**Hand-over after the visit: high-torque brushless steering servo**

The customer supplies running gear to builders of large radio-controlled trucks and crawlers, who fit it into their own chassis. Their present servos stall on rocks and wear out their brushes. They want 3,000 a year.

**Performance**
- 6.86 N·m at stall on 8.4 V, for about a second, drawing no more than 76 W.
- 500°/s unloaded at 8.4 V; 120° of travel.
- Hold 7 kg on a 25 mm arm continuously in 25 °C air.
- Lost motion at the output below 1°.
- Supply 6.0 to 8.4 V; pulse signal with 1520 µs neutral at 333 Hz.

**Must fit**
- Chassis opening 41.5 × 21 mm, with the output 10 mm from the nearer end of the body.
- 4.4 mm fixing holes on 48 × 10 mm.
- Free room: 31 mm below the mounting face, 18 mm above it to the top of the output, 60 mm along it.
- Existing arms: 25-tooth spline, 5.9 mm diameter, 4 mm deep, M3 centre screw.
- Three-pole receiver plug, 2.54 mm pitch, supply in the middle.

**Use**
- Mass below 95 g.
- Mud, dust and splashes, not immersion; air from −20 to 60 °C.
- The builders' workshops replace worn drive parts themselves, without soldering.

**Money**
- 95 euros delivered. Tooling in the first year must stay below 12,000 euros.

We are a small precision-drive maker with turning, milling, grinding, gear cutting, sheet-metal work, printing and electronics assembly. Our regular suppliers cast, forge, mould, sinter, stamp, heat-treat and coat.

## Design

## What the arm asks for

500°/s is 83.3 rpm. Stall on a 25 mm arm is 6.86 / 0.025, or about 275 N, at the link, also a side load on the spline. The lasting load is 7 × 9.81 × 0.025 = 1.72 N·m, a quarter of stall. So heat sizes the motor for holding, and strength sizes the gears for a second at a time.

The opening fixes a body of 40.7 × 20.5 mm. Heights below count from the servo's base.

## Motor and ratio

The largest motor that leaves a sound wall is Ø17 × 19: (20.5 − 17.04) / 2 = 1.73 mm a side, and 1.03 at the cooling grooves. At 3,150 rpm/V it turns 26,460 rpm on 8.4 V, so the ratio must be about 317. It gives 3.03 mN·m/A. The bushes at the output take up to 0.57 N·m at stall, so the gears must bring 7.43. With an estimated 79% through the gears, 9.8 A give 0.00303 × 9.8 × 317 × 0.79 = 7.4 N·m. The winding then makes 9.8² × 0.5 = 48 W, so the controller must cut the current after a second.

## Fitting 317:1 into 20.5 mm

| Choice | Taken | Alternative and why it loses |
|---|---|---|
| Stages | Four spur stages: 51/9, 48/12, 48/12, 42/12 | Three: after 3.5 at the output, two stages of 9.5 remain. 9 × 9.5 = 86 teeth of module 0.3 make a 26 mm wheel |
| Axes | Two pins, gears stacked; one pin stands over the motor | A pin for each gear: centres of 38.3 mm plus the end radii make about 55 mm |
| Angle sensor | Magnet on the output, chip on the board | Potentiometer: a wearing track with a blind angle |
| Case | Three milled aluminium pieces | Die casting: three dies would probably use up the tooling budget. Zinc would also turn a 40 g case into 98 g |
| Gear deck | One piece with the middle case | Separate deck: another seam to seal, and a joint in the heat path |

The output wheel is Ø17.5 in a room of Ø18.1, which leaves the cover 1.2 mm of wall.

## The last two meshes

At stall the output teeth carry 7.43 / 0.00852 = 872 N. Over 3.5 mm of face at module 0.4 that is 623 MPa before the tooth-form factor, and an estimated 2,170 MPa at the root. Case-hardened 16MnCr5 bears about 2,300 MPa once. The same tooth counts at module 0.5 would make a 21.9 mm wheel, wider than the case, so the flanks will wear; their pressure, and how many stalls they last, still have to be worked out. The hat pinion carries 291 / (1.7 × 0.3) = 571 MPa before its form factor, with less profile shift, so its root needs the same sum.

In each of the three compound gears the pinion goes through a toothed hole in its wheel up to a shoulder, and its end is staked. The teeth carry the torque; the stake only keeps the wheel in place.

Backlash of 0.04 mm at the last mesh is 0.27° at the output. All four meshes give about 0.4°.

## Holding the centre pin

On the upper gear both tooth forces point the same way and add up to about 1,190 N. The pin's tip takes up to 1,190 × 5.8 / 9.6 = 719 N and its foot the other 471, 3.2 mm below the gear. The pin is Ø2.2. Even if the foot gave it no hold, that would bend it with an estimated 471 × 3.2 / 1.045 = 1,440 MPa, and hardened 100Cr6 bears about 2,000. At Ø1.5 the stress would rise by (2.2 / 1.5)³, about three times.

Its foot slips into a steel bush of Ø7 with 0.01 mm of play; a pressed foot would keep a workshop from changing the first gear. Its Ø1.6 tip slips into a second bush in the cover. The load there acts about 0.8 mm beyond the step and bends the tip with 719 × 0.8 / 0.402 = 1,430 MPa. The notch at the step could raise that to the 2,000, so it must be worked out too, and the tip or its blend enlarged if need be. The tip's load presses the aluminium with 719 / (7 × 1.15) = 89 MPa; a Ø3 bush would make it 208 MPa.

The other pin shares the motor's axis and can't reach the deck. It stands on a boss that bridges the motor pinion, and the hat-shaped wheel turns round that boss.

## Output bearings

The lower bearing is a bush of bronze CuSn8, pressed into a recess of the output gear and then reamed, before the sensor shaft goes in and bars the reamer's way. It runs on a hardened steel sleeve of Ø8 round a hollow journal of the case, 1 mm from the middle of the teeth. The upper bush runs on the gear's own Ø6 seat. It goes on before the sealing ring, so it can only slip into the cover; but friction holds it harder at Ø10 than it drags at Ø6, so it turns on the steel. At stall, mesh and link load them with at most 787 + 183 = 970 N and 154 + 458 = 612 N.

That presses them with 970 / (8 × 3.5) = 35 MPa and 612 / (6 × 2.5) = 41 MPa; standing still, CuSn8 bears about 120. At a friction of 0.1 they take up to 0.1 × (970 × 0.004 + 612 × 0.003) = 0.57 N·m.

Ball bearings would spare that loss. But the static ratings of a 618/6 and an MR106, which fit here, are roughly 0.35 and 0.2 kN, so the lower would be exceeded above about 2.6 N·m and the upper above 2.3. A shielded 13 mm bearing is 5 wide. It would reach down to 28.4 mm, into the first wheel, whose top is at 28.6.

The journal's root sees 970 × 1.75 / 15.7 = 108 MPa. Its Ø7.6 foot on the deck, which the slot for the first wheel cuts into, sees about 970 × 4.25 / 35 = 118 MPa. 6061-T6 yields at about 240 MPa and bears both.

## Heat, water and wires

The motor has 0.02 mm of air round it in its bore. Five grooves, 0.7 deep, add about a third to the middle case's side area.

Both case seams have a 0.6 mm ring squeezed to 0.48. A 60° cone in the cover presses a ring round the output neck, and the M2 screws have a sealing coat under their heads.

The board lies under the middle case. The motor's eight pins and the lead's three cores are soldered from its open underside. A rubber grommet closes on the lead in a notch of the bottom cover. It stands 0.5 mm proud, so the body measures 41.2 mm there and is tilted into the opening.

## Pieces at 3,000 a year

| Pieces | Material | Process and what it asks |
|---|---|---|
| Three case pieces | 6061-T6 | Milled from flat bar, anodised; rounded inner corners, bearing and bush seats finished in one set-up |
| Wheels, pinions, output gear | 16MnCr5 | Turned, hobbed, bores reamed or broached, case-hardened; output gear's bush seat ground, spline kept tough, staked ends kept soft |
| Pin bushes | 42CrMo4 | Turned, knurled |
| Centre pin, journal sleeve | 100Cr6 | Turned, hardened, ground; blend at the pin's tip |
| Sensor shaft | 6061-T6 | Turned from drawn rod |
| Board | FR4 | Four layers, placed and reflowed |
| Insulating sheet | PET | Die-cut |
| Grommet | NBR | Moulded |

Motor, bronze bushes, end pin, shim, magnet, rings, screws and the lead with its plug are bought.

## Building it and opening it again

1. Press the bushes into the deck and the steel sleeve on its journal, slide the first gear in sideways under the bosses and slip the centre pin through it. A cap on the fixture keeps the pin in until the base is closed.
2. Push the motor up from below and screw it to the deck.
3. Screw on the board, lay in the lead and solder.
4. Close the base.
5. Fit the end pin, hat gear and shim.
6. Mesh the upper gear with the output gear in the hand and lower them together.
7. Grease, then lower the top cover and screw it down.

Four M2 screws open the gear side, and the soldered side stays shut.

## Check against the request

| Target | Verdict |
|---|---|
| 6.86 N·m within 76 W | To be tested. With 79% through the gears it needs 9.8 A in the winding; the stall itself takes 9.8² × 0.5 = 48 W cold and about 60 W with the winding at 90 °C. While the arm still moves, that current could draw 82 W, so the controller holds the supply to 9 A. With 67% it needs 11.6 A, close to the board's 12 A cut-out; the stall then takes 11.6² × 0.5 = 67 W cold but about 84 W hot, and misses the limit; the gears would then need a higher ratio and the motor a still faster winding |
| A second at stall | To be tested. Teeth are near their limit, at an estimated 2,170 of 2,300 MPa for a single stall, and rocks bring many. The number they survive must be worked out before release; if it is too low, they need a wider face, or the buyer must be asked for a larger body. The bronze bushes see at most 612 / (6 × 2.5) = 41 MPa, about a third of what they bear standing still |
| 500°/s | Missed: 26,460 / 317 = 83 rpm before friction, with nothing to spare. The motor must be wound for more rpm/V, by a margin to be worked out from its no-load current, and will take more current at stall, so the board's 12 A cut-out must be set to suit |
| 120° | To be tested with the firmware, which sets the range; the sensor reads the whole turn and there is no mechanical stop |
| 7 kg on 25 mm | To be tested. 2.3 A, case at an estimated 69 °C; friction in the bronze bushes helps to hold, and they see at most about 150 / (6 × 2.5) = 10 MPa |
| Lost motion below 1° | To be tested; an estimated 0.94°: 0.75° with the play on the pins, 0.022 / 8.52 or 0.15° from the bronze bushes, and 0.04° from the slipping foot of the centre pin. Hardly any margin is left, and 0.01 mm of wear in the bushes would use it up, so the last mesh's 0.04 mm of backlash and the upper gear's 0.03 mm of play on its pin must be reduced |
| 6.0 to 8.4 V, signal | To be tested with the firmware; 6.0 V gives about 357°/s |
| Opening, output position, fixing holes, spline, plug | Met; 41.2 × 20.5 mm with the grommet, tilted in with the lead's end first; output 10.0 mm from the end |
| Free room | Met: 27.5 mm below, 16.3 above, 54 along |
| Below 95 g | To be weighed; 86 g is specified, and the pieces add up to an estimated 87 to 92 g |
| Splashes, mud | To be tested; no protection class is claimed |
| −20 to 60 °C | To be tested. In hot air the controller lowers the holding torque to keep the board at 80 °C |
| Drive parts changed without soldering | Met for the first, hat, upper and output gears. The centre pin, Ø2.20 in a bore of 2.21, draws out, and the first gear then rolls out sideways past the motor pinion. A new output gear comes with its bushes, sensor shaft and magnet fitted, and needs its neutral set again. Missed for the motor pinion, which is bonded to a soldered motor. The motor must plug into sockets on the board and come out with its pinion; the sockets' current and height have to be worked out, with 3.2 mm from the motor to the insulating sheet |
| 3,000 a year, price, tooling | Not costed, so not shown. Bought parts, machining, assembly and delivery must be added up against 95 euros, and fixtures, cutters, the grommet's mould and the sheet's die against 12,000 |

The model that follows doesn't yet have the faster winding or the motor sockets. Both hold up its release, as do the open points on teeth, pin tip, lost motion and cost; the supply limit is firmware and doesn't.

design.py (build123d, millimetres) builds the pieces and their assembly, and ends with product, the parts list, where each made piece names the folder of its shop programs. Its other words: bodies: what moves as one, the first standing still; joins: how the copies of a body hold; joints: a tree, each at 0 in the pose drawn; couples: gears, screws, belts and cables; cables: drawn only; order: each copy with the way it comes from, and how far; show: about six seconds of the product at work; set: formed after fitting; beside: lies by the product; yearly: how many are made in a year; spec: the ratings, loads, sizes and flows of such a product; drives: what moves each axis; tools: tool points with their payload. Part 1 of 2:

FILE: design.py
"""Standard-size high-voltage brushless servo, 6.86 N m at 8.4 V."""

import math
from typing import NamedTuple

from build123d import *


class Gear(NamedTuple):
    module: float
    teeth: int
    shift: float = 0.0
    backlash: float = 0.02
    topped: float = 0.0

    @property
    def tip_d(self):
        return self.module * (self.teeth + 2 + 2 * self.shift) - self.topped

    @property
    def root_d(self):
        return self.module * (self.teeth - 2.5 + 2 * self.shift)


class Pinion(NamedTuple):
    """At one end its teeth are turned down to a spigot, as long as its wheel's web is thick."""

    gear: Gear
    length: float
    bore: float
    spigot_d: float
    web: float


class Bearing(NamedTuple):
    bore: float
    outside: float
    width: float


# Case. The heights of its three pieces count from the servo's base.
LENGTH, WIDTH, CORNER_R = 40.7, 20.5, 1.5
LOW_SEAM, LEDGE, DECK_FACE, PAD_TOP, CASE_TOP, SPLINE_TOP = 5.2, 26.5, 27.4, 28.5, 38.7, 43.8
GROOVES, GROOVE_LOW, GROOVE_PITCH, GROOVE_W, GROOVE_DEPTH = 5, 9.3, 3.1, 1.4, 0.7
STEP_INSET, STEP_R, STEP_PLAY = 1.15, 1.2, 0.05
RING_CORD, REBATE_INSET, REBATE_DEPTH = 0.6, 0.4, 0.48  # a case ring is squeezed 20% when its cover is screwed down
SCREW_X, SCREW_Y, SCREW_D, SCREW_HOLE_D = 17.7, 7.6, 2.0, 2.2
CORNERS = [(i * SCREW_X, j * SCREW_Y) for i in (-1, 1) for j in (-1, 1)]
LEAD_IN, EDGE, SEAM_EDGE = 0.3, 0.15, 0.1

# Axes
OUTPUT_X, LAST_CENTRES, FIRST_CENTRES = 10.35, 10.95, 9.1
CENTRE_X = OUTPUT_X - LAST_CENTRES
MOTOR_X = CENTRE_X - FIRST_CENTRES
TRAVEL = 120

# Gear train: 51/9 x 48/12 x 48/12 x 42/12 = 317 to 1. All teeth are case-hardened; in the last two stages the backlash comes mostly off the wheels.
PRESSURE_ANGLE, CLOSE_BACKLASH, WIDE_BACKLASH, TOPPING = 20, 0.01, 0.03, 0.05
MOTOR_PINION, FIRST_WHEEL = Gear(0.3, 9, 0.33, topped=TOPPING), Gear(0.3, 51)
FIRST_PINION, HAT_WHEEL = Gear(0.3, 12, 0.5, topped=TOPPING), Gear(0.3, 48, -0.17)
HAT_PINION, UPPER_WHEEL = Gear(0.3, 12, 0.33, CLOSE_BACKLASH), Gear(0.3, 48, 0, WIDE_BACKLASH)
UPPER_PINION, OUTPUT_WHEEL = Gear(0.4, 12, 0.5, CLOSE_BACKLASH), Gear(0.4, 42, -0.1, WIDE_BACKLASH)
MOTOR_PINION_Z, MOTOR_PINION_L = 27.4, 1.4
FIRST_Z, FIRST_FACE = 27.6, 1.0
HAT_Z, HAT_FACE, HAT_H, CROWN_D, CROWN_EDGE = 28.9, 1.5, 4.6, 10.0, 0.3
HOLLOW_D, HOLLOW_H = 8.0, 2.5
HAT_PINION_Z = HAT_Z + HOLLOW_H
UPPER_Z, UPPER_FACE = 34.6, 1.7
UPPER_TOP = UPPER_Z + UPPER_FACE
PRESS, SLIP, RUNNING_PLAY, END_FLOAT = 0.01, 0.02, 0.03, 0.05

# Gear pins, in knurled steel bushes. All four ends slip in, so that a workshop can draw the pins.
END_PIN_D, END_PIN_L, CENTRE_TIP_D, CENTRE_PIN_TOP = 1.5, 7.8, 1.6, 37.6
CENTRE_PIN_D, CENTRE_PIN_STEP, TIP_BLEND_R = 2.2, 36.1, 0.25  # thicker below its tip, for the 1,190 N on the upper gear at stall
SHIM_D, SHIM_T = 3.0, 0.2  # it stays outside the hat wheel's teeth
BUSH_SEAT_D, BUSH_L, BUSH_BORE, BUSH_PRESS = 3.0, 1.5, END_PIN_D + SLIP, 0.02
CENTRE_SEAT_D, CENTRE_BUSH_L, CENTRE_BUSH_BORE = 7.0, 3.4, CENTRE_PIN_D + SLIP / 2  # wide, to spread the centre pin's load over the aluminium
TIP_BUSH_L, TIP_BUSH_BORE = 1.6, CENTRE_TIP_D + SLIP
CENTRE_BUSH_Z, END_BUSH_Z, COVER_BUSH_Z = FIRST_Z - END_FLOAT - CENTRE_BUSH_L, HAT_PINION_Z - END_FLOAT - BUSH_L, UPPER_TOP + END_FLOAT

# Compound gears: each pinion is pressed to its shoulder through a toothed hole in its wheel, and staked over in a recess.
FIRST = Pinion(FIRST_PINION, 2.9, CENTRE_PIN_D + RUNNING_PLAY, 3.9, FIRST_FACE)
HAT = Pinion(HAT_PINION, UPPER_TOP - HAT_PINION_Z, END_PIN_D + RUNNING_PLAY, 3.9, HAT_H - HOLLOW_H)
UPPER = Pinion(UPPER_PINION, 5.55, CENTRE_PIN_D + RUNNING_PLAY, 5.5, UPPER_FACE)
STAKE_H, STAKE_LAP, STAKE_PLAY = 0.3, 0.25, 0.1

# Output gear; its own heights count from the underside of its wheel.
UPPER_BEARING = Bearing(6.0, 10.0, 2.5)  # bronze, on the gear's own seat; ball bearings that fit here would be past their static ratings at stall
LOWER_BEARING = Bearing(8.0, 13.0, 3.5)  # bronze, on a steel sleeve round the case's journal
OUTPUT_Z, OUTPUT_FACE, COLLAR_D, COLLAR_TOP, COLLAR_BLEND_R = 30.9, 3.5, 6.5, 5.6, 0.2
NECK_D, NECK_L, SHAFT_CORD = 5.2, 0.8, 0.7
SEAT_TOP, OUTPUT_H = COLLAR_TOP + UPPER_BEARING.width, SPLINE_TOP - OUTPUT_Z
SPLINE_TEETH, SPLINE_D, SPLINE_ROOT_D, SPLINE_LAND, SPLINE_GAP, SPLINE_EDGE = 25, 5.9, 5.3, 0.16, 0.1, 0.4  # standard 25T servo spline, 4 long
ARM_SCREW_D, ARM_DRILL_D, ARM_THREAD_L, ARM_DRILL_L, ARM_MOUTH_D = 3.0, 2.5, 5.0, 6.5, 3.6  # M3 for the arm
RECESS_H, RACE_RELIEF_D, RACE_RELIEF_H = 2.5, 11.0, 0.2
LOWER_Z, RECESS_TOP = OUTPUT_Z + RECESS_H - LOWER_BEARING.width, RECESS_H + RACE_RELIEF_H
SLEEVE_BORE, SLEEVE_L = 6.0, OUTPUT_Z + RECESS_TOP - LOWER_Z  # the output gear rests on the sleeve's end

# Angle sensor: a shaft in the output gear holds a magnet over a chip on the board, which reads the whole turn
SENSOR_SHAFT_D, SOCKET_D, SOCKET_L, SENSOR_SPIGOT_L = 4.0, 3.0, 2.6, 2.4
MAGNET_D, MAGNET_H, MAGNET_PLAY, MAGNET_Z = 3.0, 2.0, 0.1, 5.8
SENSOR_SHOULDER = OUTPUT_Z + RECESS_TOP - MAGNET_Z

# Motor
MOTOR_D, MOTOR_L, MOTOR_FACE, MOTOR_PILOT_D, MOTOR_PILOT_H = 17.0, 19.0, 23.4, 5.0, 1.8
MOTOR_SHAFT_D, MOTOR_FLAT, ROTOR_D, ROTOR_L, AIR_GAP = 1.2, 0.2, 9.0, 13.0, 0.3
MOTOR_SCREW_Y, MOTOR_SCREW_L, SMALL_SCREW_D, SMALL_HOLE_D, SMALL_THREAD_L, SMALL_DRILL_D, SMALL_DRILL_L = 6.5, 5, 1.6, 1.8, 3.8, 1.25, 4.5
MOTOR_SCREWS = [(MOTOR_X, side * MOTOR_SCREW_Y) for side in (-1, 1)]
PHASE_PINS, PHASE_PIN_D = [(4.0, k * 5.0) for k in (1, 0, -1)], 0.9
HALL_PINS, HALL_PIN_D, MOTOR_PIN_L = [(-6.0, k * 1.27) for k in range(-2, 3)], 0.45, 2.2

# Board: screwed under the middle case and then soldered, all from its open side; the bottom cover stays clear of it
BOARD_Z, BOARD_T, BOARD_WIDE, BOARD_LONG, BOARD_R, BOARD_NOTCH_R = 2.9, 1.0, (29.0, 17.0), (36.6, 8.6), 2.2, 1.0
BOARD_PLAY, BOARD_RIM, SHEET_T, SHEET_PLAY = 0.4, 0.2, 0.2, 0.3
BOARD_SCREWS, BOARD_SCREW_L = [(12.4, side * 6.4) for side in (-1, 1)], 4
PHASE_HOLE_D, HALL_HOLE_D, LEAD_HOLE_D = 1.2, 0.75, 1.2
PHASE_HOLES, HALL_HOLES = ([(MOTOR_X + x, y) for x, y in pins] for pins in (PHASE_PINS, HALL_PINS))
LEAD_HOLES = [(14.6, k * 2.0) for k in (-1, 0, 1)]

# Lead: it lies flat on the board's underside and leaves by a notch in the bottom cover, low enough to tilt into a 41.5 chassis opening
WIRE_D, WIRE_PITCH, NOTCH_W = 1.3, 1.35, 5.2
LEAD_Z = BOARD_Z - WIRE_D / 2
GROMMET_FLANGE, GROMMET_L, GROMMET_LIP_L = 0.5, 0.5, 0.6
GROMMET_SQUEEZE = 0.12
PLUG, PLUG_PITCH, PLUG_KEY = (14.0, 7.9, 2.7), 2.54, 0.7  # three-pole servo plug, 2.54 pitch

# Bottom cover
RELIEF_X, RELIEF_Y, RELIEF_H, RELIEF_R = 15.5, 4.7, 2.0, 2.2
FLOOR, SCREW_SEAT, SPOT_D, CASE_SCREW_L, LIP_ROOM_R = 1.0, 3.0, 4.3, 6, 1.05
SPIGOT_Z, BOARD_ROOM_Z = BOARD_Z + BOARD_T, BOARD_Z - 0.3

# Middle case, in one piece with the gear deck
PAD_X, PAD_Y, PAD_TIP_Y, PAD_TIP_X, PAD_R, PAD_HOLLOW = 13.8, 4.2, 7.7, 18.0, 0.6, 0.4
HEAD_SEAT_D, HEAD_SEAT_Z = 3.4, 26.0
MOTOR_BORE_D, MOTOR_BORE_EDGE, PILOT_ROOM_D, PILOT_ROOM_TOP = 17.04, 0.2, 6.4, MOTOR_FACE + MOTOR_PILOT_H + 0.2
BAY_X, BAY_STEP_X, BAY_END_X, BAY_Y, BAY_STEP_Y, BAY_R = 0.1, 11.0, 18.5, 8.2, 4.6, 3.1
LAND_CUT_X, LAND_CUT_Y = 12.2, 6.0  # takes the inner corners off the lands for the board's screws
CASE_THREAD_L, COVER_THREAD_L, DRILL_PAST, TAP_DRILL_D = 6.0, 4.0, 0.8, 1.6
BOSS_TOP, MOTOR_BOSS_D, CHAMBER_D, CHAMBER_TOP = HAT_PINION_Z - 0.3, 7.0, 4.2, 29.1
JOURNAL_D, JOURNAL_TOP, SHOULDER_D, SENSOR_BORE_D = SLEEVE_BORE + PRESS, 33.2, 7.6, 4.3
WINDOW_L, WINDOW_H = FIRST_WHEEL.tip_d + 0.5, 1.6  # the first wheel passes under both bosses
DECK_SEATS = [(CENTRE_X, CENTRE_SEAT_D, CENTRE_BUSH_Z, DECK_FACE), (MOTOR_X, BUSH_SEAT_D, END_BUSH_Z, BOSS_TOP)]

# Top cover
TAB_SPAN, TAB_Z, TAB_T, TAB_R = 54.0, 27.5, 2.5, 2.5
TAB_HOLES, TAB_HOLE_D, TAB_GAP = (48.0, 10.0), 4.4, 2.6  # standard servo mounting pattern
RIB_W, RIB_H, RIB_L, TOP_CHAMFER, NOSE_D, NOSE_TOP, NOSE_CHAMFER = 1.5, 2.5, 5.0, 1.0, 13.0, 39.7, 0.5  # an arm with a socket 4 deep clears the nose
GEAR_ROOM_D, GEAR_ROOM_TOP, UPPER_ROOM_D, UPPER_ROOM_TOP = 18.1, 34.7, 15.6, 36.5
BEARING_TOP, NOSE_RELIEF_D, NOSE_RELIEF_H = OUTPUT_Z + SEAT_TOP + END_FLOAT, 8.4, 0.1
SEAL_BORE_D, SEAL_MOUTH_D, SEAL_CONE = 6.3, 6.7, 60  # the cone is wider than the shaft ring and squeezes it 15%, downward and away from the spline
COVER_SEATS = [(CENTRE_X, CENTRE_SEAT_D, COVER_BUSH_Z + TIP_BUSH_L), (MOTOR_X, BUSH_SEAT_D, COVER_BUSH_Z + BUSH_L)]
COVER_SCREW_SEAT, COVER_SCREW_L = 35.7, 10
BEHIND_ANGLE = 60
BEHIND = Location((24, 44, 0), (0, 0, BEHIND_ANGLE))
COVER_PLACE = BEHIND * Pos(0, 0, -LEDGE)


def level(z):
    return Plane.XY.offset(z)


def polar(r, degrees):
    return r * math.cos(math.radians(degrees)), r * math.sin(math.radians(degrees))


def rim(part, z, radius, x=0.0):
    """The round edges of that radius about the upright axis at x, at height z."""
    rounds = part.edges().filter_by(GeomType.CIRCLE)
    return rounds.filter_by(lambda e: abs(e.radius - radius) < 1e-4 and (e.arc_center - Vector(x, 0, z)).length < 1e-4)


def case_outline(inset=0.0, radius=CORNER_R):
    with BuildSketch() as outline:
        RectangleRounded(LENGTH - 2 * inset, WIDTH - 2 * inset, radius)
    return outline.sketch


def step_outline(grow=0.0):
    """The step on which a cover is located and round which its sealing ring lies."""
    return case_outline(STEP_INSET - grow, STEP_R + grow)


def board_outline(grow=0.0):
    """A cross that keeps clear of the four case screws."""
    with BuildSketch() as outline:
        for length, width in (BOARD_WIDE, BOARD_LONG):
            Rectangle(length + 2 * grow, width + 2 * grow)
        in_notch = lambda v: abs(abs(v.X) - BOARD_WIDE[0] / 2 - grow) + abs(abs(v.Y) - BOARD_LONG[1] / 2 - grow) < 1e-6
        fillet([v for v in outline.vertices() if not in_notch(v)], BOARD_R + grow)
        fillet([v for v in outline.vertices() if in_notch(v)], BOARD_NOTCH_R - grow)
    return outline.sketch


def sheet_outline():
    return board_outline(-BOARD_RIM - SHEET_PLAY)


def rooms_outline(*rooms):
    """Overlapping pockets in the middle case, each as (left, right, half width)."""
    with BuildSketch() as outline:
        for left, right, half_width in rooms:
            with Locations(((left + right) / 2, 0)):
                RectangleRounded(right - left, 2 * half_width, BAY_R)
    return outline.sketch


def bay_outline():
    """The room for the board's tall parts and the sensor shaft; beside its narrow end stand the lands for the board's screws."""
    return rooms_outline((BAY_X, BAY_STEP_X, BAY_Y), (BAY_X + 1, BAY_END_X, BAY_STEP_Y))


def board_relief_outline():
    """Keeps the case off the board's tracks; at the back, where the Hall tracks run, it reaches the board's edge."""
    wide = rooms_outline((BOARD_RIM - BOARD_WIDE[0] / 2, BAY_STEP_X, BAY_Y))
    ends = rooms_outline((BOARD_RIM - BOARD_LONG[0] / 2, 0, BOARD_LONG[1] / 2 - BOARD_RIM), (BAY_X, LAND_CUT_X, LAND_CUT_Y))
    with BuildSketch() as outline:
        with Locations((0, 0), (0, BOARD_WIDE[1] / 2 - BAY_Y)):
            add(wide)
        add(ends)
    return outline.sketch


def notch_outline():
    """The notch for the lead in the bottom cover's end, and the room for the grommet's lip behind it."""
    wall_x = LENGTH / 2 - STEP_INSET + STEP_PLAY
    with BuildSketch() as outline:
        with Locations((wall_x, 0)):
            RectangleRounded(NOTCH_W, BOARD_LONG[1] - 2 * BOARD_RIM, LIP_ROOM_R, align=(Align.MAX, Align.CENTER))
            Rectangle(NOTCH_W, NOTCH_W)
    return outline.sketch


def pads_outline():
    """The four raised corners of the deck, hollowed toward the gears."""
    x, y = LENGTH / 2 - STEP_INSET, WIDTH / 2 - STEP_INSET
    with BuildSketch() as outline:
        with BuildLine():
            Polyline((PAD_TIP_X, PAD_Y), (x, PAD_Y), (x, y), (PAD_X, y), (PAD_X, PAD_TIP_Y))
            SagittaArc((PAD_X, PAD_TIP_Y), (PAD_TIP_X, PAD_Y), PAD_HOLLOW)
        make_face()
        corners = outline.vertices().sort_by_distance((x, y, 0))
        fillet(corners[1:], PAD_R)
        fillet(outline.vertices().sort_by_distance((x, y, 0))[0], STEP_R)
        mirror(about=Plane.XZ)
        mirror(about=Plane.YZ)
    return outline.sketch


def reliefs_outline(x, y):
    """Four open corners for screw heads, from x and y outward."""
    with BuildSketch() as outline:
        with GridLocations(2 * x + WIDTH / 2, 2 * y + WIDTH / 2, 2, 2):
            RectangleRounded(WIDTH / 2, WIDTH / 2, RELIEF_R)
    return outline.sketch


def tabs_outline():
    with BuildSketch() as outline:
        RectangleRounded(TAB_SPAN, WIDTH, TAB_R)
        with GridLocations(*TAB_HOLES, 2, 2):
            Circle(TAB_HOLE_D / 2, mode=Mode.SUBTRACT)
        with GridLocations(TAB_SPAN, TAB_HOLES[1], 2, 2):
            Rectangle(TAB_SPAN - TAB_HOLES[0], TAB_GAP, mode=Mode.SUBTRACT)
    return outline.sketch


def room_outline(left, right, width):
    """A room in the top cover, round the axes at left and right."""
    with BuildSketch() as outline:
        with Locations(((left + right) / 2, 0)):
            SlotCenterToCenter(right - left, width)
    return outline.sketch


def flatted_outline(grow=0.0):
    """The end of the motor shaft, with its flat toward +x."""
    with BuildSketch() as outline:
        Circle(MOTOR_SHAFT_D / 2 + grow)
        split(bisect_by=Plane.YZ.offset(MOTOR_SHAFT_D / 2 - MOTOR_FLAT + grow), keep=Keep.BOTTOM)
    return outline.sketch


def round_outline(d):
    with BuildSketch() as outline:
        Circle(d / 2)
    return outline.sketch


def teeth_outline(gear, smaller=0.0):
    """Involute teeth, one centred on +x; smaller comes off the diameters and the tooth thickness."""
    alpha = math.radians(PRESSURE_ANGLE)
    base_r = gear.module * gear.teeth / 2 * math.cos(alpha)
    root_r, tip_r = (gear.root_d - smaller) / 2, (gear.tip_d - smaller) / 2
    thickness = math.pi / 2 + 2 * gear.shift * math.tan(alpha) - (gear.backlash + smaller) / gear.module

    def half_angle(r):
        roll = math.acos(min(1.0, base_r / r))
        return math.degrees(thickness / gear.teeth + math.tan(alpha) - alpha - math.tan(roll) + roll)

    foot_r, pitch = max(base_r, root_r), 360 / gear.teeth
    flank = [foot_r, (2 * foot_r + tip_r) / 3, tip_r]
    at = lambda r, side, tooth=0: polar(r, tooth * pitch + side * half_angle(r))
    with BuildLine() as tooth:
        for side in (-1, 1):
            ThreePointArc(*[at(r, side) for r in flank])
            if root_r < foot_r:
                Line(at(root_r, side), at(foot_r, side))
        ThreePointArc(at(tip_r, -1), at(tip_r, 0), at(tip_r, 1))
        ThreePointArc(at(root_r, 1), polar(root_r, pitch / 2), at(root_r, -1, 1))
    with BuildSketch() as outline:
        make_face([edge.rotate(Axis.Z, k * pitch) for k in range(gear.teeth) for edge in tooth.edges()])
    return outline.sketch


def toothed_hole(pinion):
    """The hole in a wheel that its pinion's spigot is pressed through."""
    teeth = teeth_outline(pinion.gear, PRESS)
    with BuildSketch() as outline:
        add(teeth)
        Circle((pinion.spigot_d - PRESS) / 2, mode=Mode.INTERSECT)
    return outline.sketch


def spline_corners():
    """The corners of the spline's section, four to a tooth."""
    pitch, land, gap = 360 / SPLINE_TEETH, math.degrees(SPLINE_LAND / SPLINE_D), math.degrees(SPLINE_GAP / SPLINE_ROOT_D)
    tooth = [(SPLINE_ROOT_D, gap - pitch / 2), (SPLINE_D, -land), (SPLINE_D, land), (SPLINE_ROOT_D, pitch / 2 - gap)]
    return [polar(d / 2, k * pitch + angle) for k in range(SPLINE_TEETH) for d, angle in tooth]


def make_bottom_cover():
    with BuildPart() as cover:
        extrude(case_outline(), LOW_SEAM)
        chamfer(cover.faces().sort_by(Axis.Z)[-1].edges(), SEAM_EDGE)
        extrude(reliefs_outline(RELIEF_X, RELIEF_Y), RELIEF_H, mode=Mode.SUBTRACT)
        for outline, floor in ((step_outline(STEP_INSET - REBATE_INSET), LOW_SEAM - REBATE_DEPTH), (step_outline(STEP_PLAY), SPIGOT_Z),
                               (board_outline(BOARD_PLAY), BOARD_ROOM_Z), (board_outline(-BOARD_RIM), FLOOR), (notch_outline(), FLOOR)):
            extrude(level(floor) * outline, LOW_SEAM, mode=Mode.SUBTRACT)
        with Locations(Plane(origin=(0, 0, RELIEF_H), z_dir=(0, 0, -1))), Locations(*CORNERS):
            CounterBoreHole(SCREW_HOLE_D / 2, SPOT_D / 2, SCREW_SEAT - RELIEF_H)
    return cover.part


def make_middle_case():
    with BuildPart() as case:
        # Grooved body, with the spigot for the bottom cover and the step and pads for the top cover
        extrude(level(LOW_SEAM) * case_outline(), LEDGE - LOW_SEAM)
        chamfer(case.edges().group_by(Axis.Z)[0] + case.edges().group_by(Axis.Z)[-1], SEAM_EDGE)
        groove = case_outline(-GROOVE_DEPTH) - case_outline(GROOVE_DEPTH)
        for k in range(GROOVES):
            extrude(level(GROOVE_LOW + k * GROOVE_PITCH) * groove, GROOVE_W, mode=Mode.SUBTRACT)
        extrude(level(SPIGOT_Z) * step_outline(), LOW_SEAM - SPIGOT_Z)
        chamfer(case.faces().sort_by(Axis.Z)[0].edges(), EDGE)
        extrude(level(LEDGE) * step_outline(), DECK_FACE - LEDGE)
        extrude(level(DECK_FACE) * pads_outline(), PAD_TOP - DECK_FACE, dir=(0, 0, 1))
        chamfer(case.edges().group_by(Axis.Z)[-1], EDGE)

        # Bosses for the end pin, over the motor pinion, and for the lower bearing
        for x, d, top in ((MOTOR_X, MOTOR_BOSS_D, BOSS_TOP), (OUTPUT_X, SHOULDER_D, LOWER_Z), (OUTPUT_X, JOURNAL_D, JOURNAL_TOP)):
            with BuildSketch(level(DECK_FACE)), Locations((x, 0)):
                Circle(d / 2)
            extrude(amount=top - DECK_FACE)
        chamfer(rim(case, BOSS_TOP, MOTOR_BOSS_D / 2, MOTOR_X) + rim(case, JOURNAL_TOP, JOURNAL_D / 2, OUTPUT_X), LEAD_IN)
        with Locations((CENTRE_X, 0, DECK_FACE)):
            Box(WINDOW_L, WIDTH, WINDOW_H, align=(Align.CENTER, Align.CENTER, Align.MIN), mode=Mode.SUBTRACT)

        # From above: bush seats, motor screws, the way for the sensor shaft, threads for the top cover
        for x, d, floor, mouth in DECK_SEATS:
            with BuildSketch(level(floor)), Locations((x, 0)):
                Circle(d / 2)
            extrude(amount=mouth - floor, mode=Mode.SUBTRACT)
            chamfer(rim(case, mouth, d / 2, x), EDGE)
        with Locations(level(DECK_FACE)), Locations(*MOTOR_SCREWS):
            CounterBoreHole(SMALL_HOLE_D / 2, HEAD_SEAT_D / 2, DECK_FACE - HEAD_SEAT_Z, DECK_FACE - MOTOR_FACE)
        with Locations((OUTPUT_X, 0, JOURNAL_TOP)):
            CounterSinkHole(SENSOR_BORE_D / 2, SENSOR_BORE_D / 2 + EDGE, JOURNAL_TOP - MOTOR_FACE, 90)
        with Locations(level(PAD_TOP)), Locations(*CORNERS):
            CounterSinkHole(SCREW_D / 2, SCREW_D / 2 + EDGE, COVER_THREAD_L, 90)
        with BuildSketch(level(PAD_TOP)), Locations(*CORNERS):
            Circle(TAP_DRILL_D / 2)
        extrude(amount=-COVER_THREAD_L - DRILL_PAST, mode=Mode.SUBTRACT)

        # From below: motor bore, rooms for the motor's nose and pinion, bay, threads for the bottom cover and the board
        with BuildSketch(level(SPIGOT_Z)), Locations((MOTOR_X, 0)):
            Circle(MOTOR_BORE_D / 2)
        extrude(amount=MOTOR_FACE - SPIGOT_Z, mode=Mode.SUBTRACT)
        chamfer(rim(case, SPIGOT_Z, MOTOR_BORE_D / 2, MOTOR_X), MOTOR_BORE_EDGE)
        extrude(level(SPIGOT_Z) * bay_outline(), MOTOR_FACE - SPIGOT_Z, mode=Mode.SUBTRACT)
        extrude(level(SPIGOT_Z) * board_relief_outline(), LOW_SEAM - SPIGOT_Z, mode=Mode.SUBTRACT)
        for points, d, depth in (([(MOTOR_X, 0)], PILOT_ROOM_D, PILOT_ROOM_TOP - SPIGOT_Z), ([(MOTOR_X, 0)], CHAMBER_D, CHAMBER_TOP - SPIGOT_Z),
                                 (CORNERS, SCREW_D, CASE_THREAD_L), (CORNERS, TAP_DRILL_D, CASE_THREAD_L + DRILL_PAST),
                                 (BOARD_SCREWS, SMALL_SCREW_D, SMALL_THREAD_L), (BOARD_SCREWS, SMALL_DRILL_D, SMALL_DRILL_L)):
            with BuildSketch(level(SPIGOT_Z)), Locations(*points):
                Circle(d / 2)
            extrude(amount=depth, mode=Mode.SUBTRACT)
    return case.part


def make_top_cover():
    with BuildPart() as cover:
        extrude(level(LEDGE) * case_outline(), CASE_TOP - LEDGE)
        chamfer(cover.faces().sort_by(Axis.Z)[-1].edges(), TOP_CHAMFER)
        extrude(level(COVER_SCREW_SEAT) * reliefs_outline(SCREW_X - RELIEF_R, SCREW_Y - RELIEF_R), CASE_TOP, mode=Mode.SUBTRACT)
        extrude(level(TAB_Z) * tabs_outline(), TAB_T)
        with BuildSketch(Plane.XZ):
            Polygon((LENGTH / 2, TAB_Z + TAB_T), (LENGTH / 2 + RIB_L, TAB_Z + TAB_T), (LENGTH / 2, TAB_Z + TAB_T + RIB_H), align=None)
            mirror(about=Plane.YZ)
        extrude(amount=RIB_W / 2, both=True)
        with BuildSketch(level(CASE_TOP)), Locations((OUTPUT_X, 0)):
            Circle(NOSE_D / 2)
        extrude(amount=NOSE_TOP - CASE_TOP)
        chamfer(rim(cover, NOSE_TOP, NOSE_D / 2, OUTPUT_X), NOSE_CHAMFER)

        # Rebate for the ring, seat for the deck, rooms for the gears
        for outline, top in ((step_outline(STEP_INSET - REBATE_INSET), LEDGE + REBATE_DEPTH), (step_outline(STEP_PLAY), PAD_TOP),
                             (room_outline(MOTOR_X, OUTPUT_X, GEAR_ROOM_D), GEAR_ROOM_TOP), (room_outline(MOTOR_X, OUTPUT_X, UPPER_ROOM_D), UPPER_ROOM_TOP)):
            extrude(level(LEDGE) * outline, top - LEDGE, mode=Mode.SUBTRACT)
        seats = [(OUTPUT_X, UPPER_BEARING.outside + PRESS, BEARING_TOP), *COVER_SEATS]
        for x, d, top in [*seats, (OUTPUT_X, NOSE_RELIEF_D, BEARING_TOP + NOSE_RELIEF_H), (OUTPUT_X, SEAL_BORE_D, NOSE_TOP)]:
            with BuildSketch(level(UPPER_ROOM_TOP)), Locations((x, 0)):
                Circle(d / 2)
            extrude(amount=top - UPPER_ROOM_TOP, mode=Mode.SUBTRACT)
        for x, d, _ in seats:
            chamfer(rim(cover, UPPER_ROOM_TOP, d / 2, x), LEAD_IN if x == OUTPUT_X else EDGE)
        with Locations(Plane(origin=(OUTPUT_X, 0, BEARING_TOP + NOSE_RELIEF_H), z_dir=(0, 0, -1))):
            CounterSinkHole(SEAL_BORE_D / 2, SEAL_MOUTH_D / 2, counter_sink_angle=SEAL_CONE)
        with Locations(level(COVER_SCREW_SEAT)), Locations(*CORNERS):
            Hole(SCREW_HOLE_D / 2)
    return cover.part


def unstaked(pinion):
    """A pinion with its spigot from z = 0 up to the shoulder that its wheel stops on."""
    teeth, spigot_r, outside_r = teeth_outline(pinion.gear), pinion.spigot_d / 2, pinion.gear.tip_d
    with BuildPart() as part:
        with BuildSketch(Plane.XZ):
            Polygon((0, 0), (spigot_r - EDGE, 0), (spigot_r, EDGE), (spigot_r, pinion.web), (outside_r, pinion.web), (outside_r, pinion.length), (0, pinion.length), align=None)
        revolve(axis=Axis.Z)
        extrude(teeth, pinion.length, dir=(0, 0, 1), mode=Mode.INTERSECT)
        Hole(pinion.bore / 2)
    return part.part


def staked(pinion):
    """Its end is spread over the teeth in the wheel's hole, flush with the wheel."""
    body = unstaked(pinion)
    with BuildPart() as part:
        add(body)
        Cylinder(pinion.gear.root_d / 2 + STAKE_LAP, STAKE_H, align=(Align.CENTER, Align.CENTER, Align.MIN))
        Hole(pinion.bore / 2)
    return part.part


def wheel(gear, pinion):
    """A flat wheel, with the recess for its pinion's staked end at z = 0."""
    with BuildPart() as part:
        extrude(teeth_outline(gear), pinion.web, dir=(0, 0, 1))
        extrude(toothed_hole(pinion), pinion.web, dir=(0, 0, 1), mode=Mode.SUBTRACT)
        Hole(pinion.spigot_d / 2 + STAKE_PLAY, STAKE_H)
    return part.part


def make_motor_pinion():
    """Teeth from end to end, with a lead-in at z = 0."""
    with BuildPart() as part:
        Cylinder(MOTOR_PINION.tip_d / 2 + 0.05, MOTOR_PINION_L, align=(Align.CENTER, Align.CENTER, Align.MIN))
        chamfer(part.edges().group_by(Axis.Z)[0], EDGE + 0.05)
        extrude(teeth_outline(MOTOR_PINION), MOTOR_PINION_L, dir=(0, 0, 1), mode=Mode.INTERSECT)
        extrude(flatted_outline(SLIP / 2), MOTOR_PINION_L, dir=(0, 0, 1), mode=Mode.SUBTRACT)
    return part.part


def make_first_pinion():
    return staked(FIRST)


def make_hat_pinion():
    return staked(HAT)


def make_upper_pinion():
    return staked(UPPER)


def make_first_wheel():
    return wheel(FIRST_WHEEL, FIRST)


def make_upper_wheel():
    return wheel(UPPER_WHEEL, UPPER)


def make_hat_wheel():
    with BuildPart() as hat:
        Cylinder(CROWN_D / 2, HAT_H, align=(Align.CENTER, Align.CENTER, Align.MIN))
        chamfer(hat.edges().group_by(Axis.Z)[-1], CROWN_EDGE)
        extrude(teeth_outline(HAT_WHEEL), HAT_FACE, dir=(0, 0, 1))
        Hole(HOLLOW_D / 2, HOLLOW_H)
        extrude(toothed_hole(HAT), HAT_H, dir=(0, 0, 1), mode=Mode.SUBTRACT)
        Hole(HAT.spigot_d / 2 + STAKE_PLAY, HOLLOW_H + STAKE_H)
    return hat.part


def make_output_gear():
    seat_r, recess_r = (UPPER_BEARING.bore - SLIP) / 2, (LOWER_BEARING.outside - PRESS) / 2
    spline_z = SEAT_TOP + NECK_L
    with BuildPart() as gear:
        with BuildSketch(level(spline_z)):
            Polygon(*spline_corners(), align=None)
        extrude(amount=OUTPUT_H - spline_z)
        with BuildSketch(Plane.XZ):
            Polygon((SPLINE_D / 2 - SPLINE_EDGE, OUTPUT_H), (SPLINE_D / 2 + SPLINE_EDGE, OUTPUT_H - 2 * SPLINE_EDGE), (SPLINE_D / 2 + SPLINE_EDGE, OUTPUT_H), align=None)
        revolve(axis=Axis.Z, mode=Mode.SUBTRACT)
        with BuildSketch(Plane.XZ):
            Polygon((0, 0), (COLLAR_D / 2, 0), (COLLAR_D / 2, COLLAR_TOP), (seat_r, COLLAR_TOP),
                    (seat_r, SEAT_TOP), (NECK_D / 2, SEAT_TOP), (NECK_D / 2, spline_z), (0, spline_z), align=None)
        revolve(axis=Axis.Z)
        chamfer(rim(gear, SEAT_TOP, seat_r), EDGE)
        extrude(teeth_outline(OUTPUT_WHEEL), OUTPUT_FACE, dir=(0, 0, 1))
        fillet(rim(gear, OUTPUT_FACE, COLLAR_D / 2), COLLAR_BLEND_R)
        Hole(recess_r, RECESS_H)
        Hole(RACE_RELIEF_D / 2, RECESS_TOP)
        Hole(SOCKET_D / 2, RECESS_TOP + SOCKET_L)
        chamfer(rim(gear, 0, recess_r), LEAD_IN)
        chamfer(rim(gear, RECESS_TOP, SOCKET_D / 2), EDGE)
        with Locations((0, 0, OUTPUT_H)):
            CounterSinkHole(ARM_SCREW_D / 2, ARM_MOUTH_D / 2, ARM_THREAD_L, 90)
            Hole(ARM_DRILL_D / 2, ARM_DRILL_L)
    return gear.part


def make_sensor_shaft():
    """The magnet's cup opens at z = 0; the knurled spigot at the other end is pressed into the output gear."""
    with BuildPart() as shaft:
        Cylinder(SENSOR_SHAFT_D / 2, SENSOR_SHOULDER, align=(Align.CENTER, Align.CENTER, Align.MIN))
        Cylinder((SOCKET_D + BUSH_PRESS) / 2, SENSOR_SHOULDER + SENSOR_SPIGOT_L, align=(Align.CENTER, Align.CENTER, Align.MIN))
        chamfer(shaft.edges().group_by(Axis.Z)[0], EDGE)
        chamfer(shaft.edges().group_by(Axis.Z)[-1], LEAD_IN)
        Hole((MAGNET_D + MAGNET_PLAY) / 2, MAGNET_H)
    return shaft.part


def sleeve(outside, bore, length, edge=0.0):
    with BuildPart() as part:
        Cylinder(outside / 2, length, align=(Align.CENTER, Align.CENTER, Align.MIN))
        if edge:
            chamfer(part.edges().group_by(Axis.Z)[0], edge)
        Hole(bore / 2)
    return part.part


def make_centre_bush():
    return sleeve(CENTRE_SEAT_D + BUSH_PRESS, CENTRE_BUSH_BORE, CENTRE_BUSH_L, EDGE)


def make_tip_bush():
    return sleeve(CENTRE_SEAT_D + BUSH_PRESS, TIP_BUSH_BORE, TIP_BUSH_L, EDGE)


def make_pin_bush():
    return sleeve(BUSH_SEAT_D + BUSH_PRESS, BUSH_BORE, BUSH_L, EDGE)


def make_journal_sleeve():
    return sleeve(LOWER_BEARING.bore - SLIP, SLEEVE_BORE, SLEEVE_L, EDGE)


def make_centre_pin():
    with BuildPart() as pin:
        Cylinder(CENTRE_PIN_D / 2, CENTRE_PIN_STEP - CENTRE_BUSH_Z, align=(Align.CENTER, Align.CENTER, Align.MIN))
        Cylinder(CENTRE_TIP_D / 2, CENTRE_PIN_TOP - CENTRE_BUSH_Z, align=(Align.CENTER, Align.CENTER, Align.MIN))
        fillet(rim(pin, CENTRE_PIN_STEP - CENTRE_BUSH_Z, CENTRE_TIP_D / 2), TIP_BLEND_R)
        chamfer(pin.edges().group_by(Axis.Z)[0] + pin.edges().group_by(Axis.Z)[-1], EDGE)
    return pin.part


def make_control_board():
    with BuildPart() as board:
        extrude(board_outline(), BOARD_T)
        for points, d in ((PHASE_HOLES, PHASE_HOLE_D), (HALL_HOLES, HALL_HOLE_D), (LEAD_HOLES, LEAD_HOLE_D), (BOARD_SCREWS, SMALL_HOLE_D)):
            with Locations(*points):
                Hole(d / 2)
    return board.part


def make_insulating_sheet():
    with BuildPart() as sheet:
        extrude(sheet_outline(), SHEET_T)
    return sheet.part


def make_grommet():
    """Its flange lies on z = 0, its neck and lip go through the wall below; y is the height in the servo. The neck is stepped for the case ring."""
    wall, neck_w, flange_w = STEP_INSET - STEP_PLAY, NOTCH_W + 2 * GROMMET_SQUEEZE, NOTCH_W + 2 * GROMMET_FLANGE
    with BuildPart() as grommet:
        for width, low, high, start, length in ((flange_w, FLOOR - GROMMET_FLANGE, LOW_SEAM + GROMMET_SQUEEZE, 0, GROMMET_L),
                                                (neck_w, FLOOR - GROMMET_SQUEEZE, LOW_SEAM + GROMMET_SQUEEZE, 0, -REBATE_INSET),
                                                (neck_w, FLOOR - GROMMET_SQUEEZE, LOW_SEAM - REBATE_DEPTH, 0, -wall),
                                                (flange_w, FLOOR, SPIGOT_Z + GROMMET_SQUEEZE, -wall, -GROMMET_LIP_L)):
            with BuildSketch(level(start)), Locations((0, low)):
                Rectangle(width, high - low, align=(Align.CENTER, Align.MIN))
            extrude(amount=length)
        with BuildSketch(), Locations((0, LEAD_Z)):
            Rectangle(2 * WIRE_PITCH, WIRE_D / 2)
            with GridLocations(WIRE_PITCH, 0, 3, 1):
                Circle(WIRE_D / 2)
        extrude(amount=wall + GROMMET_LIP_L, both=True, mode=Mode.SUBTRACT)
    return grommet.part


# Bought parts

def make_motor_stator():
    """The front face lies on z = 0; three phase pins and five Hall pins leave the back."""
    with BuildPart() as stator:
        Cylinder(MOTOR_D / 2, MOTOR_L, align=(Align.CENTER, Align.CENTER, Align.MAX))
        Cylinder(MOTOR_PILOT_D / 2, MOTOR_PILOT_H, align=(Align.CENTER, Align.CENTER, Align.MIN))
        chamfer(rim(stator, 0, MOTOR_D / 2) + rim(stator, -MOTOR_L, MOTOR_D / 2), LEAD_IN)
        with Locations((0, 0, -MOTOR_L / 2)):
            Cylinder(ROTOR_D / 2 + AIR_GAP, ROTOR_L + 2 * END_FLOAT, mode=Mode.SUBTRACT)
        Hole(MOTOR_SHAFT_D / 2 + 0.02)
        with Locations(*[(0, side * MOTOR_SCREW_Y) for side in (-1, 1)]):
            Hole(SMALL_SCREW_D / 2, SMALL_THREAD_L)
        with BuildSketch(level(-MOTOR_L)):
            with Locations(*PHASE_PINS):
                Circle(PHASE_PIN_D / 2)
            with Locations(*HALL_PINS):
                Circle(HALL_PIN_D / 2)
        extrude(amount=-MOTOR_PIN_L)
    return stator.part


def make_motor_rotor():
    flat_z = MOTOR_PINION_Z - MOTOR_FACE
    with BuildPart() as rotor:
        with BuildSketch(level(-MOTOR_L)):
            Circle(MOTOR_SHAFT_D / 2)
        extrude(amount=MOTOR_L + flat_z)
        extrude(level(flat_z) * flatted_outline(), MOTOR_PINION_L, dir=(0, 0, 1))
        with Locations((0, 0, -MOTOR_L / 2)):
            Cylinder(ROTOR_D / 2, ROTOR_L)
    return rotor.part


def make_magnet():
    with BuildPart() as magnet:
        Cylinder(MAGNET_D / 2, MAGNET_H, align=(Align.CENTER, Align.CENTER, Align.MIN))
        chamfer(magnet.edges().filter_by(GeomType.CIRCLE), EDGE)
    return magnet.part


def bronze_bush(bearing):
    """A plain bearing, with its lead-in at z = 0."""
    return sleeve(bearing.outside, bearing.bore, bearing.width, EDGE)


def make_end_pin():
    with BuildPart() as pin:
        Cylinder(END_PIN_D / 2, END_PIN_L, align=(Align.CENTER, Align.CENTER, Align.MIN))
        chamfer(pin.edges().filter_by(GeomType.CIRCLE), EDGE)
    return pin.part


def pan_screw(d, length):
    """ISO 7045, with its cross recess."""
    with BuildPart() as screw:
        Cylinder(d, 0.8 * d, align=(Align.CENTER, Align.CENTER, Align.MIN))
        fillet(screw.edges().group_by(Axis.Z)[-1], 0.45 * d)
        Cylinder(d / 2, length, align=(Align.CENTER, Align.CENTER, Align.MAX))
        chamfer(screw.edges().group_by(Axis.Z)[0], 0.12 * d)
        with BuildSketch(level(0.8 * d)):
            Rectangle(d, d / 4)
            Rectangle(d / 4, d)
        extrude(amount=-0.45 * d, mode=Mode.SUBTRACT)
    return screw.part


def make_case_ring():
    """A round ring, as it lies stretched round a step."""
    with BuildPart() as ring:
        with BuildSketch(Plane.XZ), Locations((LENGTH / 2 - STEP_INSET + RING_CORD / 2, 0)):
            Circle(RING_CORD / 2)
        sweep(path=step_outline(RING_CORD / 2).wire())
    return ring.part


def o_ring(bore, cord):
    with BuildPart() as ring:
        Torus((bore + cord) / 2, cord / 2)
    return ring.part


def make_plug():
    """The wires enter at x = 0; two bevels key it."""
    length, width, height = PLUG
    with BuildPart() as plug:
        Box(length, width, height, align=(Align.MIN, Align.CENTER, Align.MIN))
        chamfer(plug.edges().filter_by(Axis.X).group_by(Axis.Z)[-1], PLUG_KEY)
        with BuildSketch(Plane.YZ.offset(length)), Locations((0, height / 2)), GridLocations(PLUG_PITCH, 0, 3, 1):
            Rectangle(1.0, 1.0)
        extrude(amount=-length / 2, mode=Mode.SUBTRACT)
    return plug.part


def meshed(gear, angle, toward, mate):
    """The angle at which mate meshes with a gear that stands at angle; mate lies in the direction toward."""
    return (toward + 180 - (180 - (toward - angle) * gear.teeth) / mate.teeth) % (360 / mate.teeth)


def upright(x, z, angle=0.0, y=0.0):
    return Location((x, y, z), (0, 0, angle))


def inverted(x, z, angle=0.0, y=0.0):
    return Location((x, y, z), (180, 0, -angle))


UPPER_ANGLE = meshed(OUTPUT_WHEEL, 0, 180, UPPER_PINION)
HAT_ANGLE = meshed(UPPER_WHEEL, UPPER_ANGLE, 180, HAT_PINION)
FIRST_ANGLE = meshed(HAT_WHEEL, HAT_ANGLE, 0, FIRST_PINION)
MOTOR_ANGLE = meshed(FIRST_WHEEL, FIRST_ANGLE, 180, MOTOR_PINION)

LEAD_BEND_R, LOOP_R, LOOP_X, PLUG_X = 5.4, 16, 22, -4
PLUG_PLACE = BEHIND * Location((PLUG_X, LOOP_R, 0), (0, 0, 180))


def lead_core(k):
    """The way of core k (-1, 0, 1) from its pad on the board, through the grommet, to the plug."""
    outside, side, loop_r = LENGTH / 2 + GROMMET_L, k * WIRE_PITCH, LOOP_R - k * WIRE_PITCH
    loop = [(-LOOP_X / 2, -loop_r, 0), (LOOP_X, -loop_r, 0), (LOOP_X + loop_r, 0, 90), (LOOP_X, loop_r, 180)]
    return [["frame", [*LEAD_HOLES[k + 1], LEAD_Z], [1, 0, 0]],
            ["frame", [BAY_END_X, side, LEAD_Z], [1, 0, 0]],
            ["frame", [outside, side, LEAD_Z], [1, 0, 0]],
            ["frame", [outside + LEAD_BEND_R - side, LEAD_BEND_R, LEAD_Z], [0, 1, 0]],
            *[["frame", list((BEHIND * Pos(x, y, WIRE_D / 2)).position), [*polar(1, BEHIND_ANGLE + heading), 0]] for x, y, heading in loop],
            ["frame", list((PLUG_PLACE * Pos(0, k * PLUG_PITCH, PLUG[2] / 2)).position), [*polar(1, BEHIND_ANGLE + 180), 0]]]

if __name__ == "__main__":
    case_screw, cover_screw = pan_screw(SCREW_D, CASE_SCREW_L), pan_screw(SCREW_D, COVER_SCREW_L)
    motor_screw, board_screw = pan_screw(SMALL_SCREW_D, MOTOR_SCREW_L), pan_screw(SMALL_SCREW_D, BOARD_SCREW_L)
    pin_bush, case_ring = make_pin_bush(), make_case_ring()
    assembly = Compound(children=[
        Location() * make_bottom_cover(),  # Bottom cover-1
        Location() * make_middle_case(),  # Middle case-1
        *[inverted(x, SCREW_SEAT, y=y) * case_screw for x, y in CORNERS],  # Case screw
        *[upright(0, z) * case_ring for z in (LOW_SEAM - REBATE_DEPTH / 2, LEDGE + RING_CORD / 2)],  # Case ring
        upright(0, FLOOR) * make_insulating_sheet(),  # Insulating sheet-1
        upright(0, BOARD_Z) * make_control_board(),  # Control board-1
        *[inverted(x, BOARD_Z, y=y) * board_screw for x, y in BOARD_SCREWS],  # Board screw
        Location(Plane.YZ.offset(LENGTH / 2)) * make_grommet(),  # Grommet-1
        PLUG_PLACE * make_plug(),  # Plug-1
        upright(MOTOR_X, MOTOR_FACE) * make_motor_stator(),  # Motor stator-1
        upright(MOTOR_X, MOTOR_FACE, MOTOR_ANGLE) * make_motor_rotor(),  # Motor rotor-1
        *[upright(x, HEAD_SEAT_Z, y=y) * motor_screw for x, y in MOTOR_SCREWS],  # Motor screw
        upright(CENTRE_X, CENTRE_BUSH_Z) * make_centre_bush(),  # Centre bush-1
        upright(MOTOR_X, END_BUSH_Z) * pin_bush,  # End bush-1
        upright(CENTRE_X, CENTRE_BUSH_Z) * make_centre_pin(),  # Centre pin-1
        upright(MOTOR_X, END_BUSH_Z) * make_end_pin(),  # End pin-1
        inverted(MOTOR_X, MOTOR_PINION_Z + MOTOR_PINION_L, MOTOR_ANGLE) * make_motor_pinion(),  # Motor pinion-1
        upright(CENTRE_X, FIRST_Z, FIRST_ANGLE) * make_first_wheel(),  # First wheel-1
        upright(CENTRE_X, FIRST_Z, FIRST_ANGLE) * make_first_pinion(),  # First pinion-1
        upright(MOTOR_X, HAT_Z, HAT_ANGLE) * make_hat_wheel(),  # Hat wheel-1
        upright(MOTOR_X, HAT_PINION_Z, HAT_ANGLE) * make_hat_pinion(),  # Hat pinion-1
        upright(CENTRE_X, FIRST_Z + FIRST.length) * sleeve(SHIM_D, CENTRE_PIN_D + 0.05, SHIM_T),  # Shim-1
        inverted(CENTRE_X, UPPER_TOP, UPPER_ANGLE) * make_upper_wheel(),  # Upper wheel-1
        inverted(CENTRE_X, UPPER_TOP, UPPER_ANGLE) * make_upper_pinion(),  # Upper pinion-1
        upright(OUTPUT_X, OUTPUT_Z) * make_output_gear(),  # Output gear-1
        upright(OUTPUT_X, MAGNET_Z) * make_sensor_shaft(),  # Sensor shaft-1
        upright(OUTPUT_X, MAGNET_Z) * make_magnet(),  # Sensor magnet-1
        inverted(OUTPUT_X, LOWER_Z + SLEEVE_L) * make_journal_sleeve(),  # Journal sleeve-1
        inverted(OUTPUT_X, LOWER_Z + LOWER_BEARING.width) * bronze_bush(LOWER_BEARING),  # Lower bush-1
        inverted(OUTPUT_X, OUTPUT_Z + SEAT_TOP) * bronze_bush(UPPER_BEARING),  # Upper bush-1
        upright(OUTPUT_X, OUTPUT_Z + SEAT_TOP + SHAFT_CORD / 2) * o_ring(NECK_D, SHAFT_CORD),  # Shaft ring-1
        COVER_PLACE * make_top_cover(),  # Top cover-1
        COVER_PLACE * inverted(CENTRE_X, COVER_BUSH_Z + TIP_BUSH_L) * make_tip_bush(),  # Tip bush-1
        COVER_PLACE * inverted(MOTOR_X, COVER_BUSH_Z + BUSH_L) * pin_bush,  # Cover bush-1
        *[COVER_PLACE * upright(x, LEDGE + COVER_SCREW_L, y=y) * cover_screw for x, y in CORNERS],  # Cover screw
    ])

UP, DOWN = [0, 0, 1], [0, 0, -1]
ALUMINIUM, GEAR_STEEL, BUSH_STEEL, BLACK = "aluminium 6061-T6", "case-hardening steel 16MnCr5", "alloy steel 42CrMo4", "black anodised"
MOTOR = "brushless motor 17 x 19, slotted, 8.4 V, 3150 rpm/V, 0.5 ohm, flatted shaft, with Hall sensors"
BEARING_STEEL, NBR = "bearing steel 100Cr6", "rubber NBR"


def copies(name, count):
    return [f"{name}-{k + 1}" for k in range(count)]


def put(names, way, travel):
    return {"put": names, "from": way, "travel": travel}


def hinge(name, x, z, **more):
    return {"name": name, "type": "hinge", "on": "frame", "moves": name, "at": [x, 0, z], "axis": UP, **more}


product = {
    "name": "High-torque brushless servo, 70 kg cm, top cover off",
    "yearly": 3000,
    "pieces": {
        "Bottom cover": {"folder": "bottom_cover", "material": ALUMINIUM, "finish": BLACK},
        "Middle case": {"folder": "middle_case", "material": ALUMINIUM, "finish": BLACK},
        "Top cover": {"folder": "top_cover", "material": ALUMINIUM, "finish": BLACK},
        "Motor pinion": {"folder": "motor_pinion", "material": GEAR_STEEL, "finish": "steel"},
        "First wheel": {"folder": "first_wheel", "material": GEAR_STEEL, "finish": "blackened steel"},
        "First pinion": {"folder": "first_pinion", "material": GEAR_STEEL, "finish": "blackened steel", "set": True},
        "Hat wheel": {"folder": "hat_wheel", "material": GEAR_STEEL, "finish": "steel"},
        "Hat pinion": {"folder": "hat_pinion", "material": GEAR_STEEL, "finish": "steel", "set": True},
        "Upper wheel": {"folder": "upper_wheel", "material": GEAR_STEEL, "finish": "steel"},
        "Upper pinion": {"folder": "upper_pinion", "material": GEAR_STEEL, "finish": "steel", "set": True},
        "Output gear": {"folder": "output_gear", "material": GEAR_STEEL, "finish": "steel"},
        "Sensor shaft": {"folder": "sensor_shaft", "material": ALUMINIUM, "finish": "aluminium"},
        "Centre pin": {"folder": "centre_pin", "material": BEARING_STEEL, "finish": "steel"},
        "Centre bush": {"folder": "centre_bush", "material": BUSH_STEEL, "finish": "blackened steel"},
        "Tip bush": {"folder": "tip_bush", "material": BUSH_STEEL, "finish": "blackened steel"},
        "End bush": {"folder": "pin_bush", "material": BUSH_STEEL, "finish": "blackened steel"},
        "Cover bush": {"folder": "pin_bush", "material": BUSH_STEEL, "finish": "blackened steel"},
        "Journal sleeve": {"folder": "journal_sleeve", "material": BEARING_STEEL, "finish": "steel"},
        "Control board": {"folder": "control_board", "material": "FR4", "finish": "green plastic"},
        "Insulating sheet": {"folder": "insulating_sheet", "material": "PET", "finish": "white plastic"},
        "Grommet": {"folder": "grommet", "material": NBR, "finish": "black rubber"},
        "Motor stator": {"bought": MOTOR, "material": "steel", "finish": "steel", "grams": 16,
                         "threads": [{"male": False, "d": SMALL_SCREW_D, "pitch": 0.35, "from": [0, side * MOTOR_SCREW_Y, 0], "to": [0, side * MOTOR_SCREW_Y, -SMALL_THREAD_L]} for side in (-1, 1)]},
        "Motor rotor": {"bought": MOTOR, "material": "steel", "finish": "steel", "grams": 6},
        "Sensor magnet": {"bought": "encoder magnet 3 x 2, NdFeB N42SH, magnetised across its diameter", "finish": "nickel", "grams": 0.1},
        "Upper bush": {"bought": "plain bush 6 x 10 x 2.5, bronze CuSn8", "finish": "steel", "grams": 1.1},
        "Lower bush": {"bought": "plain bush 8 x 13 x 3.5, bronze CuSn8, bore reamed after pressing", "finish": "steel", "grams": 2.5},
        "End pin": {"bought": "needle roller DIN 5402 1.5 x 7.8", "material": BEARING_STEEL, "finish": "steel", "grams": 0.1},
        "Shim": {"bought": "shim washer 2.2 x 3 x 0.2", "material": "spring steel", "finish": "steel"},
        "Case ring": {"bought": "O-ring 35 x 0.6", "material": NBR, "finish": "black rubber", "grams": 0.04},
        "Shaft ring": {"bought": "ORING 5.2x0.7", "material": NBR, "finish": "black rubber"},
        # All screws go in with medium thread locker. The M2 heads bear on flat seats, with 110 MPa at 0.3 N m, and a coat under them seals
        "Case screw": {"bought": "ISO7045 M2x6, class 8.8, sealing coat under the head", "finish": "blackened steel"},
        "Cover screw": {"bought": "ISO7045 M2x10, class 8.8, sealing coat under the head", "finish": "blackened steel"},
        "Motor screw": {"bought": "ISO7045 M1.6x5", "finish": "blackened steel"},
        "Board screw": {"bought": "ISO7045 M1.6x4"},
        "Plug": {"bought": "three-pole servo plug 2.54 mm, supply 6 to 8.4 V DC and signal, on its 22 AWG lead", "material": "PA6", "finish": "black plastic", "grams": 0.6},
    },
    "bodies": {
        "frame": [],
        "output": ["Output gear-1", "Lower bush-1", "Upper bush-1", "Shaft ring-1", "Sensor shaft-1", "Sensor magnet-1"],
        "upper gear": ["Upper wheel-1", "Upper pinion-1"],
        "hat gear": ["Hat wheel-1", "Hat pinion-1"],
        "first gear": ["First wheel-1", "First pinion-1"],
        "rotor": ["Motor rotor-1", "Motor pinion-1"],
    },
    "joins": [
        # The spigot's teeth carry the torque; shoulder and staked end hold the wheel square and at its height.
        *[[f"{gear} pinion-1", f"{gear} wheel-1", join] for gear in ("First", "Hat", "Upper") for join in ("press", "stake")],
        ["Motor pinion-1", "Motor rotor-1", "glue"],  # driven by the flat and bonded, since a bore of 1.2 can't be held to a press fit
        *[[bush, "Middle case-1", "press"] for bush in ("Centre bush-1", "End bush-1", "Journal sleeve-1")],
        *[[bush, "Top cover-1", "press"] for bush in ("Tip bush-1", "Cover bush-1")],
        # These slip in and lie on their seats until the top cover shuts them in.
        *[[name, "Middle case-1", "rests"] for name in ("End pin-1", "Centre pin-1")],
        ["Upper bush-1", "Output gear-1", "rests"],
        ["Sensor shaft-1", "Output gear-1", "press"],
        ["Sensor magnet-1", "Sensor shaft-1", "glue"],
        ["Lower bush-1", "Output gear-1", "press"],
        ["Case ring-2", "Middle case-1", "press"],  # stretched 1% round the step
        ["Motor stator-1", "Control board-1", "solder"],
        ["Insulating sheet-1", "Bottom cover-1", "glue"],
    ],
    "joints": [
        hinge("output", OUTPUT_X, LOWER_Z + LOWER_BEARING.width / 2, range=[-TRAVEL / 2, TRAVEL / 2]),  # the controller's range; the sensor has no blind angle, so there is no stop
        hinge("upper gear", CENTRE_X, UPPER_Z),
        hinge("hat gear", MOTOR_X, HAT_Z + HAT_H),
        hinge("first gear", CENTRE_X, FIRST_Z + FIRST_FACE),
        hinge("rotor", MOTOR_X, MOTOR_FACE),
    ],
    "couples": [
        {"follows": "upper gear", "drive": "output", "ratio": -OUTPUT_WHEEL.teeth / UPPER_PINION.teeth, "between": ["Upper pinion-1", "Output gear-1"]},
        {"follows": "hat gear", "drive": "upper gear", "ratio": -UPPER_WHEEL.teeth / HAT_PINION.teeth, "between": ["Hat pinion-1", "Upper wheel-1"]},
        {"follows": "first gear", "drive": "hat gear", "ratio": -HAT_WHEEL.teeth / FIRST_PINION.teeth, "between": ["First pinion-1", "Hat wheel-1"]},
        {"follows": "rotor", "drive": "first gear", "ratio": -FIRST_WHEEL.teeth / MOTOR_PINION.teeth, "between": ["Motor pinion-1", "First wheel-1"]},
    ],
    # 3.03 mN m/A x 317 x 0.79 = 0.76 N m/A, in MoS2 gear grease (friction 0.08); 26,500 rpm / 317 = 83 rpm = 500 degrees a second.
    # The winding could take 15 A. The output bushes take up to 0.57 N m, so the board holds it to 9.8 A at stall; it may be trimmed to 11.6 A, which gives 6.86 N m with 0.67 through the gears.
    # The rated torque, an estimate, takes 2.3 A and makes 3.6 W with the winding hot: in air at 25 C the case reaches 69 C and the winding 89 C.
    "drives": [{"joint": "output", "by": ["Motor stator-1", "Motor rotor-1"], "rated": 1.75, "peak": 6.86, "speed": 500, "brake": False}],
    "tools": [{"on": "Output gear-1", "at": [OUTPUT_X, 0, SPLINE_TOP], "payload_kg": 7}],
    # Rails: 6 to 8.4 V, 9 A at most, from the receiver through the lead's red and brown cores to J1, clamped by D1; 3.3 V, 40 mA, from regulator U5.
    # Motor: six MOSFETs (20 V or more, their gates too) behind three gate drivers and a 2 milliohm shunt; its three phase pins stand soldered in M1.
    # Hall sensors: 3.3 V and three controller inputs; their five pins stand soldered in J2.
    # Angle: chip U6 under the magnet, on 3.3 V and the controller's serial port. Command pulse: the orange core, to a timer input.
    # The controller measures the shunt's current, the supply's voltage and the heat beside the motor. At 12 A comparator U7 shuts the bridge without it.
    # Lead and plug bear 3 A for good, and 9 A for the second of a stall (4 K). There is no brake, fan, fuse or stop button.
    # The firmware is not part of this design: it holds the supply to 9 A and the winding to its stall current, folds that back to 2.3 A after a second and lower still to keep the board at 80 C, and drops the drive without a pulse.
    "cables": [
        *[{"d": WIRE_D, "finish": f"{colour} rubber", "through": lead_core(k)} for k, colour in zip((-1, 0, 1), ("brown", "red", "orange"))],
    ],
